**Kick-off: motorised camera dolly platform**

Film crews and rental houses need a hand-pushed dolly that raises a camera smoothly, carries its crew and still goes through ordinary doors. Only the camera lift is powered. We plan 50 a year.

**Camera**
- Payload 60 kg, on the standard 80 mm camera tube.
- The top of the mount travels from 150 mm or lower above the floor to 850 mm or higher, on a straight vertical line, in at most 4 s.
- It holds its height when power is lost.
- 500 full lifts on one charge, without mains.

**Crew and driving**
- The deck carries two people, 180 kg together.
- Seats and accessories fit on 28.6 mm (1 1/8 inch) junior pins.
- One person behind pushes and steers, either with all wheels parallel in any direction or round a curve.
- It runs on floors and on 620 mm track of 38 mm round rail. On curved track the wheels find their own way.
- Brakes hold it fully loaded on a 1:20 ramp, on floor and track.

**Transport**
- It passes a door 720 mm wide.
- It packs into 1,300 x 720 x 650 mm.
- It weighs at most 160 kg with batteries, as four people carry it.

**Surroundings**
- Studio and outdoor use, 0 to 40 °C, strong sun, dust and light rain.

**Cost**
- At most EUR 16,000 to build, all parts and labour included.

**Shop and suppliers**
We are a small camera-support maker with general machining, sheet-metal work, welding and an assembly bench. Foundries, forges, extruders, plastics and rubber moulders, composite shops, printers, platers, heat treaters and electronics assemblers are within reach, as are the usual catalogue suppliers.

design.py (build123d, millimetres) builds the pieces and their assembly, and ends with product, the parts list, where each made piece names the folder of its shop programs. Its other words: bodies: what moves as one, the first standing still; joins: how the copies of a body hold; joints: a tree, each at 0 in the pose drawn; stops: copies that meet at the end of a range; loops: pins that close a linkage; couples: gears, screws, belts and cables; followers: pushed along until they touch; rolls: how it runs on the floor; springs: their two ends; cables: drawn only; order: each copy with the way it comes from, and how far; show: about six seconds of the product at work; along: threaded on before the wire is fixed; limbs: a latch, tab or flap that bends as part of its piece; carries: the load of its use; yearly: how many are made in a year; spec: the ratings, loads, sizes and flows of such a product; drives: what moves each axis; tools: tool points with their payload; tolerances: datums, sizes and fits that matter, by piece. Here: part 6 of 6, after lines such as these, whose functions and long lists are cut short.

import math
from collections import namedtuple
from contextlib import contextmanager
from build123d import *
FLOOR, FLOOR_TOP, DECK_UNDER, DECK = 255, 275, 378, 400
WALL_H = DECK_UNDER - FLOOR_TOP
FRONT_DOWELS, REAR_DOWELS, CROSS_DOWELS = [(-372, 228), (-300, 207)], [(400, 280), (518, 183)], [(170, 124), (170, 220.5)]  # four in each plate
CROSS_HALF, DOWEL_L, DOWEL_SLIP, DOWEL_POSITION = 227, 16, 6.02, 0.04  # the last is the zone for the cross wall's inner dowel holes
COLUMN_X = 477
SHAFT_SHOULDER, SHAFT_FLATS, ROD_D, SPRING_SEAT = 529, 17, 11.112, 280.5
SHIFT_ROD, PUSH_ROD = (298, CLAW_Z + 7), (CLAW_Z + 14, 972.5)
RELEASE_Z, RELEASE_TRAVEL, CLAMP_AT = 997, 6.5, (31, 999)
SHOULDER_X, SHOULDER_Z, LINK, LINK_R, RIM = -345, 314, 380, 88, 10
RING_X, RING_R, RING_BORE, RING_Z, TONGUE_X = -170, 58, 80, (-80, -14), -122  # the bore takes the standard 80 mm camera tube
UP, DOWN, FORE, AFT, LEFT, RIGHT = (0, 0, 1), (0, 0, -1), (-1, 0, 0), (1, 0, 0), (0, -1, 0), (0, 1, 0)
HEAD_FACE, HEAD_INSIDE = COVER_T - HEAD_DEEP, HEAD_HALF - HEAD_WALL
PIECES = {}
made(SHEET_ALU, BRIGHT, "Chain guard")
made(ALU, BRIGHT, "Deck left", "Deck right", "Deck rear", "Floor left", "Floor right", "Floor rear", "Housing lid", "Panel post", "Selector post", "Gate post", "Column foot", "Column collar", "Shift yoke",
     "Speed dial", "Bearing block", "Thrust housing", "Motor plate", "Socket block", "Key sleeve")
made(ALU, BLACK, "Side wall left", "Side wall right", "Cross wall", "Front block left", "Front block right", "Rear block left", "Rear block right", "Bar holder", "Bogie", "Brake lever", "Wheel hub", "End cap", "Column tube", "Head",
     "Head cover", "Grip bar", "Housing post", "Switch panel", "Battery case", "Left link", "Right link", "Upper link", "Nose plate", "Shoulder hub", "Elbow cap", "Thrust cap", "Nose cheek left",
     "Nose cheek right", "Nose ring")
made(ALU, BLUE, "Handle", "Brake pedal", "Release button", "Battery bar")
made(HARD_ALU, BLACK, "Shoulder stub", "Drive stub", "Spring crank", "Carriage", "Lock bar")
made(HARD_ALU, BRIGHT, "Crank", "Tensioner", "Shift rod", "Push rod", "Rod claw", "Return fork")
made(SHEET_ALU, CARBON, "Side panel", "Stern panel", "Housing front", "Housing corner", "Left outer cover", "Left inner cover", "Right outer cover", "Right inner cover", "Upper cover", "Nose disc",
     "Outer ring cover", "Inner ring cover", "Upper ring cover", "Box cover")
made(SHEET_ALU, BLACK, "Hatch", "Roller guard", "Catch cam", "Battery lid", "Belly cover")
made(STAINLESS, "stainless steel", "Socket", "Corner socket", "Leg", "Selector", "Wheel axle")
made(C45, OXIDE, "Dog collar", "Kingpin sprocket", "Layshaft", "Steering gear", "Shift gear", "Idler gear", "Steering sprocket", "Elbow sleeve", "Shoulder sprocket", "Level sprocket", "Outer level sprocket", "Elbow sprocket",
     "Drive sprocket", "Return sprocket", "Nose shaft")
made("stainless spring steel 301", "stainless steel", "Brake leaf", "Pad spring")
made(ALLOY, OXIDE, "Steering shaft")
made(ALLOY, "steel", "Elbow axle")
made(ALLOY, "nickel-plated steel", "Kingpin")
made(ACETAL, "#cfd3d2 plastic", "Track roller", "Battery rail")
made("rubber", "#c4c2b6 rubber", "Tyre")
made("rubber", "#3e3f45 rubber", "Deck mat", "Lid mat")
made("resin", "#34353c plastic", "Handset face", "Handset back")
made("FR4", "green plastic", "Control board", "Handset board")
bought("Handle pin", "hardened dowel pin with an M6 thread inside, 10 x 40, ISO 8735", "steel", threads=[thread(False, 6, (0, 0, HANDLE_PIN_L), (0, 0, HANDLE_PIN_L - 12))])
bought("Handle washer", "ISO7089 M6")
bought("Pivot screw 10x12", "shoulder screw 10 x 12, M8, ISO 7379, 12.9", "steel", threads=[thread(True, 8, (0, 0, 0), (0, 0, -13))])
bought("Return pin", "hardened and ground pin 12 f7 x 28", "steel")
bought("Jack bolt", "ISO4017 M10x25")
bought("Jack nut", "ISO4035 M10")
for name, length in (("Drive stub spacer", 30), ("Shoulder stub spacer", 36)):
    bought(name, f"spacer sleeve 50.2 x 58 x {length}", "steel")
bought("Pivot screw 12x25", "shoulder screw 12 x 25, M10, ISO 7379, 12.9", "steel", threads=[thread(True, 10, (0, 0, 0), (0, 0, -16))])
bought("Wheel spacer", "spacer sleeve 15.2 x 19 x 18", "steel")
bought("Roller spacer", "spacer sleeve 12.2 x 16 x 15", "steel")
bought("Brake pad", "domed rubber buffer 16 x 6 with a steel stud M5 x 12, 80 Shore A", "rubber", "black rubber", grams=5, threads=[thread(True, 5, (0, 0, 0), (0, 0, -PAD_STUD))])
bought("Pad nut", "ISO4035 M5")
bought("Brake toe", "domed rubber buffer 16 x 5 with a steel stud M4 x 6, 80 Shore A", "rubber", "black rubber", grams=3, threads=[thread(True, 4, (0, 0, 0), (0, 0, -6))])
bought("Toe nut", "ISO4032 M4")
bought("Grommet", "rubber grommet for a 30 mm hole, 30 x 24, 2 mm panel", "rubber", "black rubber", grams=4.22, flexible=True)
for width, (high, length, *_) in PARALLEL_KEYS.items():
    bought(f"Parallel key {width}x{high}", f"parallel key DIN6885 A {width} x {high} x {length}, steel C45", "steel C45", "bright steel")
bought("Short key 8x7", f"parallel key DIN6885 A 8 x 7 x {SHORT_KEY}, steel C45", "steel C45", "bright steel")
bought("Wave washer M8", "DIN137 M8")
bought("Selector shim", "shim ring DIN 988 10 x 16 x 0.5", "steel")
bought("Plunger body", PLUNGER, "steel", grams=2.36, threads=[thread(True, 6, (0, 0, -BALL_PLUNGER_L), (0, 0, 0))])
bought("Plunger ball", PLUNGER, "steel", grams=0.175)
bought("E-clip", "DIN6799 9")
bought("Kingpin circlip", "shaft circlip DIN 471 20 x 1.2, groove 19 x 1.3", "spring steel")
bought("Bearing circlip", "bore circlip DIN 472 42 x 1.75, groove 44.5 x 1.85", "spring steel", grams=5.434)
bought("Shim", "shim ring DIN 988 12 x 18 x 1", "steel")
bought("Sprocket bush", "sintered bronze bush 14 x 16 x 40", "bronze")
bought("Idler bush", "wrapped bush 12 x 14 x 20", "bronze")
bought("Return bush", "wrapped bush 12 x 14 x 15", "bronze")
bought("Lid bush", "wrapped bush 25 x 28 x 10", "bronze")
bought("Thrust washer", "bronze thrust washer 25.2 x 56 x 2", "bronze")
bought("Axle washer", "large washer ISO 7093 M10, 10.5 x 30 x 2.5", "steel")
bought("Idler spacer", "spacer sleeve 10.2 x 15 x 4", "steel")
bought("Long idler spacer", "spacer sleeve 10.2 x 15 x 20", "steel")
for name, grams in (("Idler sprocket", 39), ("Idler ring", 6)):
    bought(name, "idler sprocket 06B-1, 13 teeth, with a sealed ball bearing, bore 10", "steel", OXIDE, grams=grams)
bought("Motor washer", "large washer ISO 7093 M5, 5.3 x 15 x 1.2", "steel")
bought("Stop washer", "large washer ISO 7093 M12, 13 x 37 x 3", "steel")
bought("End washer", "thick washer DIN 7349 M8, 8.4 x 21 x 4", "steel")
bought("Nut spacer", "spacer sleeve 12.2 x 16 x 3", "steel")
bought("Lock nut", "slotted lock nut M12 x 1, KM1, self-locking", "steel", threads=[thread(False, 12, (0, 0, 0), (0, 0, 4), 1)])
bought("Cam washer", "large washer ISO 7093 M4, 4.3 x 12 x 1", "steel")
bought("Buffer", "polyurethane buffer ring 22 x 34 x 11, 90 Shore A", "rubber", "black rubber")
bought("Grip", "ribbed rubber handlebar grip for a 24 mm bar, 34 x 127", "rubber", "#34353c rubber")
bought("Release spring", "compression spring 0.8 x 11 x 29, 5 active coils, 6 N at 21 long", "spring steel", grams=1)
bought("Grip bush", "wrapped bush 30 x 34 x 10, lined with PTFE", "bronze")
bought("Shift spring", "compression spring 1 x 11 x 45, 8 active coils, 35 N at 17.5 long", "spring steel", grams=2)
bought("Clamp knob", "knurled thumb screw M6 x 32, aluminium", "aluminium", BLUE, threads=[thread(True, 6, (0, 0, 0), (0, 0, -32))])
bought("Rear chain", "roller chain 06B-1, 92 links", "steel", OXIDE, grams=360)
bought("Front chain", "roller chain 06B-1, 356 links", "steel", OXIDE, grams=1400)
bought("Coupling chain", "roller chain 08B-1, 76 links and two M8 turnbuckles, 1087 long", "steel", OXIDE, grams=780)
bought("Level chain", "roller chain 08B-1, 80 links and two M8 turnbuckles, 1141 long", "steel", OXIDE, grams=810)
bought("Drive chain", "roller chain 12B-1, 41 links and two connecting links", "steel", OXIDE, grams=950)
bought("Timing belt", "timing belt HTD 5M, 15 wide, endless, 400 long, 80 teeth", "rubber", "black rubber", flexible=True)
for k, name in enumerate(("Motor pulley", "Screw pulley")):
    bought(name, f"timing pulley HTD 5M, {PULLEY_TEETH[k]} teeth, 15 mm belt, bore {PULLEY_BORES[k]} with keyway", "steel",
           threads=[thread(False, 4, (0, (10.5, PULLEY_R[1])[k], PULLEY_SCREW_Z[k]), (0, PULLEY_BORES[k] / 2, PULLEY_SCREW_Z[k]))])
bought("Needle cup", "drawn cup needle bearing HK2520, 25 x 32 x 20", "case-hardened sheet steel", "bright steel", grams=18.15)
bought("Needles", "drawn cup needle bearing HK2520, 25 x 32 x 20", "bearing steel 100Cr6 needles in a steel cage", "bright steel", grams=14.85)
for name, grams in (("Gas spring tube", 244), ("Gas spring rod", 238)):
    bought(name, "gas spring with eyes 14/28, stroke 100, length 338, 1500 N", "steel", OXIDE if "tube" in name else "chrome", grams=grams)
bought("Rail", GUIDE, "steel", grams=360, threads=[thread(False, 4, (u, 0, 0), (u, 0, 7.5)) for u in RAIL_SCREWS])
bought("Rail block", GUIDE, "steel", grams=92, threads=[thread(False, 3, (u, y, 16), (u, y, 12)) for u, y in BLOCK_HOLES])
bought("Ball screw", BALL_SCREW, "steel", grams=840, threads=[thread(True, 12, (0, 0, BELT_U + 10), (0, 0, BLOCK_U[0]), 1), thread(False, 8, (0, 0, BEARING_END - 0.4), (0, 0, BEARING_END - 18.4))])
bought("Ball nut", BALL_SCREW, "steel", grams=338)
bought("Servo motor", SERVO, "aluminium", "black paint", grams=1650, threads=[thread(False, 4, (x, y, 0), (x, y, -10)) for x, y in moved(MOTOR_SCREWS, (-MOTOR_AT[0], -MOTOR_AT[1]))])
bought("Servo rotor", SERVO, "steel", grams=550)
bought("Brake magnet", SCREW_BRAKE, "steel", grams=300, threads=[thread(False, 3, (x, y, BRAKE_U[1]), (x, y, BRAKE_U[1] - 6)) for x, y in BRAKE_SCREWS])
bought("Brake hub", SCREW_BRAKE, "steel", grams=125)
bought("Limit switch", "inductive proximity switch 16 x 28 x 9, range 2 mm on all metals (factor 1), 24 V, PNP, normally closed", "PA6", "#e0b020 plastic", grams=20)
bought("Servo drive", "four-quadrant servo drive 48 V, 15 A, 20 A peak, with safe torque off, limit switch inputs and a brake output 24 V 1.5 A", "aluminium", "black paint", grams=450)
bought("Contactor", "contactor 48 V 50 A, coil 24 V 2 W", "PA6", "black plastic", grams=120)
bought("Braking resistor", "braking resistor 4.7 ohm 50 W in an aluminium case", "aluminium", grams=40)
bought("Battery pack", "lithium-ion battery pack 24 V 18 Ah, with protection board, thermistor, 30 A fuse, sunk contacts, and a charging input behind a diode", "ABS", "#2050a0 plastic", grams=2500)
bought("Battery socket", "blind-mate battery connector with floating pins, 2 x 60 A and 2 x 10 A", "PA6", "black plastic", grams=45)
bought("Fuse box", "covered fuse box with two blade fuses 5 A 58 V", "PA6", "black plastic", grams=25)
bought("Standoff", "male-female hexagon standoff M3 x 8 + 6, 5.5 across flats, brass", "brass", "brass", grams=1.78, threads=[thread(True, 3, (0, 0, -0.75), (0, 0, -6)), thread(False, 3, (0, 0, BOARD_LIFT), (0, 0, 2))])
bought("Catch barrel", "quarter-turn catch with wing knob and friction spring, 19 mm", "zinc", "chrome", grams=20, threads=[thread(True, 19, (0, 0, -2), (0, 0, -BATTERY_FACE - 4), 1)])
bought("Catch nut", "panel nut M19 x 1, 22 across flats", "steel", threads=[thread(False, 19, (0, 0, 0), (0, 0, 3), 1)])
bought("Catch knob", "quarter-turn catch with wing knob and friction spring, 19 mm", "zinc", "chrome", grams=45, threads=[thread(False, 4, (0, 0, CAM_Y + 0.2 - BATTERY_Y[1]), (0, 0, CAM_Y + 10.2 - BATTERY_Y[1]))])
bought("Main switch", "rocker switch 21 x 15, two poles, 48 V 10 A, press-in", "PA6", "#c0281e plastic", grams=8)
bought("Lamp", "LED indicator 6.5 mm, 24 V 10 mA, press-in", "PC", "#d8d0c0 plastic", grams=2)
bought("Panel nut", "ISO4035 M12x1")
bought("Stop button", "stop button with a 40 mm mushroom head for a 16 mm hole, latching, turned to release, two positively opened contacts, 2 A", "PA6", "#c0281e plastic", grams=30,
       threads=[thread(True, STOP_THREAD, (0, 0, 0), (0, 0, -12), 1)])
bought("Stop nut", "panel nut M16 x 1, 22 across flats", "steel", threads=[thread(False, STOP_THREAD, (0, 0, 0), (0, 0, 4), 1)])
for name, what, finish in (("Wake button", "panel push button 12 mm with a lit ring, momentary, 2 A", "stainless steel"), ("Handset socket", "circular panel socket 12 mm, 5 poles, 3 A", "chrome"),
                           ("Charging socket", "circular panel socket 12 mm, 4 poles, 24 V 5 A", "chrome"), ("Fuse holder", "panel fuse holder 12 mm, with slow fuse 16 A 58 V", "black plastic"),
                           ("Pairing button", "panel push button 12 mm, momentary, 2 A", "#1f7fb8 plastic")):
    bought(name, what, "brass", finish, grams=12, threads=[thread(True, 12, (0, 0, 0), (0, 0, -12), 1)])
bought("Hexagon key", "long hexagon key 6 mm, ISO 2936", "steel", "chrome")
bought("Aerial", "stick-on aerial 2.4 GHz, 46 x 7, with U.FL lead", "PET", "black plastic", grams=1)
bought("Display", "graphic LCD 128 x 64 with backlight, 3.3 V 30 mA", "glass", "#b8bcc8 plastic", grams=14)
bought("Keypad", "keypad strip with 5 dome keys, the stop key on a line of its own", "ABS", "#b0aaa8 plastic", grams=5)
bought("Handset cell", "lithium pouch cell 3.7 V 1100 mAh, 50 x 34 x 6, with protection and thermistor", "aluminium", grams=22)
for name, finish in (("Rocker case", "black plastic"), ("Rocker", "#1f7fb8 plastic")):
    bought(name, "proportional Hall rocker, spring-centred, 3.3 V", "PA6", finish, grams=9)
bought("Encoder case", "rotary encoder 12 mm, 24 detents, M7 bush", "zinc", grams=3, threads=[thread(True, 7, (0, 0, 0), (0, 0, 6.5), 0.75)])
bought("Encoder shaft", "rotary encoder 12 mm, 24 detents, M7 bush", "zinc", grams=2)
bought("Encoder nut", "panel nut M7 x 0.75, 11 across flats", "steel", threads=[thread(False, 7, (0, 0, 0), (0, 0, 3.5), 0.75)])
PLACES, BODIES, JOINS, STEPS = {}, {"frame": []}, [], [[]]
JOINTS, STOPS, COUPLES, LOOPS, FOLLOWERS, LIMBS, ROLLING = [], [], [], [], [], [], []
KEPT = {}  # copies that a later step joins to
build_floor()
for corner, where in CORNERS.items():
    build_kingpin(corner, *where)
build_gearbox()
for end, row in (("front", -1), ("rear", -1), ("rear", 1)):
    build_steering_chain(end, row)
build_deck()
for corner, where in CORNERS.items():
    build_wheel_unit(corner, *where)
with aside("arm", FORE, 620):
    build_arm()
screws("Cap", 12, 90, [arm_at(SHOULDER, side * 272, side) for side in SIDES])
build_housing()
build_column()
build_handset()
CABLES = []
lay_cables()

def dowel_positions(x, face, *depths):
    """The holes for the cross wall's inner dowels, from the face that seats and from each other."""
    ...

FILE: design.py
product = {
    "name": "Camera dolly with an electric folding lift arm",
    "yearly": 50,
    "pieces": PIECES,
    "bodies": BODIES,
    "joins": JOINS,
    "joints": JOINTS,
    "stops": STOPS,
    "loops": LOOPS,
    "couples": COUPLES,
    "followers": FOLLOWERS,
    "limbs": LIMBS,
    "springs": [{"copy": KEPT["spring"], "from": ["release", [COLUMN_X, 20, RELEASE_Z]], "to": ["column", [COLUMN_X, HEAD_INSIDE, RELEASE_Z]]},
                {"copy": KEPT["shift spring"], "from": ["column", [COLUMN_X, 0, SPRING_SEAT]], "to": ["shift", [COLUMN_X, 0, SHIFT_ROD[0]]]}],
    "cables": CABLES,
    "rolls": {"along": list(FORE), "wheels": ROLLING},
    "drives": [{"joint": "shoulder", "by": ["Servo motor-1", "Servo rotor-1"], "rated": 640, "peak": 850, "speed": 25, "brake": True}],  # the motor pulls at the elbow; its figures are given at the shoulder
    "tools": [{"on": "Nose ring-1", "at": [SHOULDER_X + RING_X, 0, SHOULDER_Z + RING_Z[1]], "payload_kg": 60}],
    "carries": [{"on": ["Nose ring-1"], "newtons": 600}, {"on": ["Deck mat-1", "Deck mat-2"], "newtons": 1800}],  # the camera; operator and assistant
    "tolerances": {"Floor rear": dowel_positions(CROSS_DOWELS[0][0], FLOOR_TOP - FLOOR, FLOOR_TOP - FLOOR - DOWEL_L / 4), "Deck rear": dowel_positions(CROSS_DOWELS[0][0], 0, DOWEL_L / 4),
                   "Cross wall": dowel_positions(0, 0, DOWEL_L / 4, WALL_H - DOWEL_L / 4)},
    "order": STEPS[0],
    "show": [{"move": {"shoulder": 65, "roll": 250}, "seconds": 2.6}, {"move": {"column": 45}, "seconds": 0.8}, {"move": {"column": 0}, "seconds": 0.8},
             {"move": {"shoulder": -15, "roll": 0}, "seconds": 3.2}, {"move": {"shoulder": 0}, "seconds": 0.7}],
    "spec": {"grams": 140000, "volts": 48, "watts": 600},
}
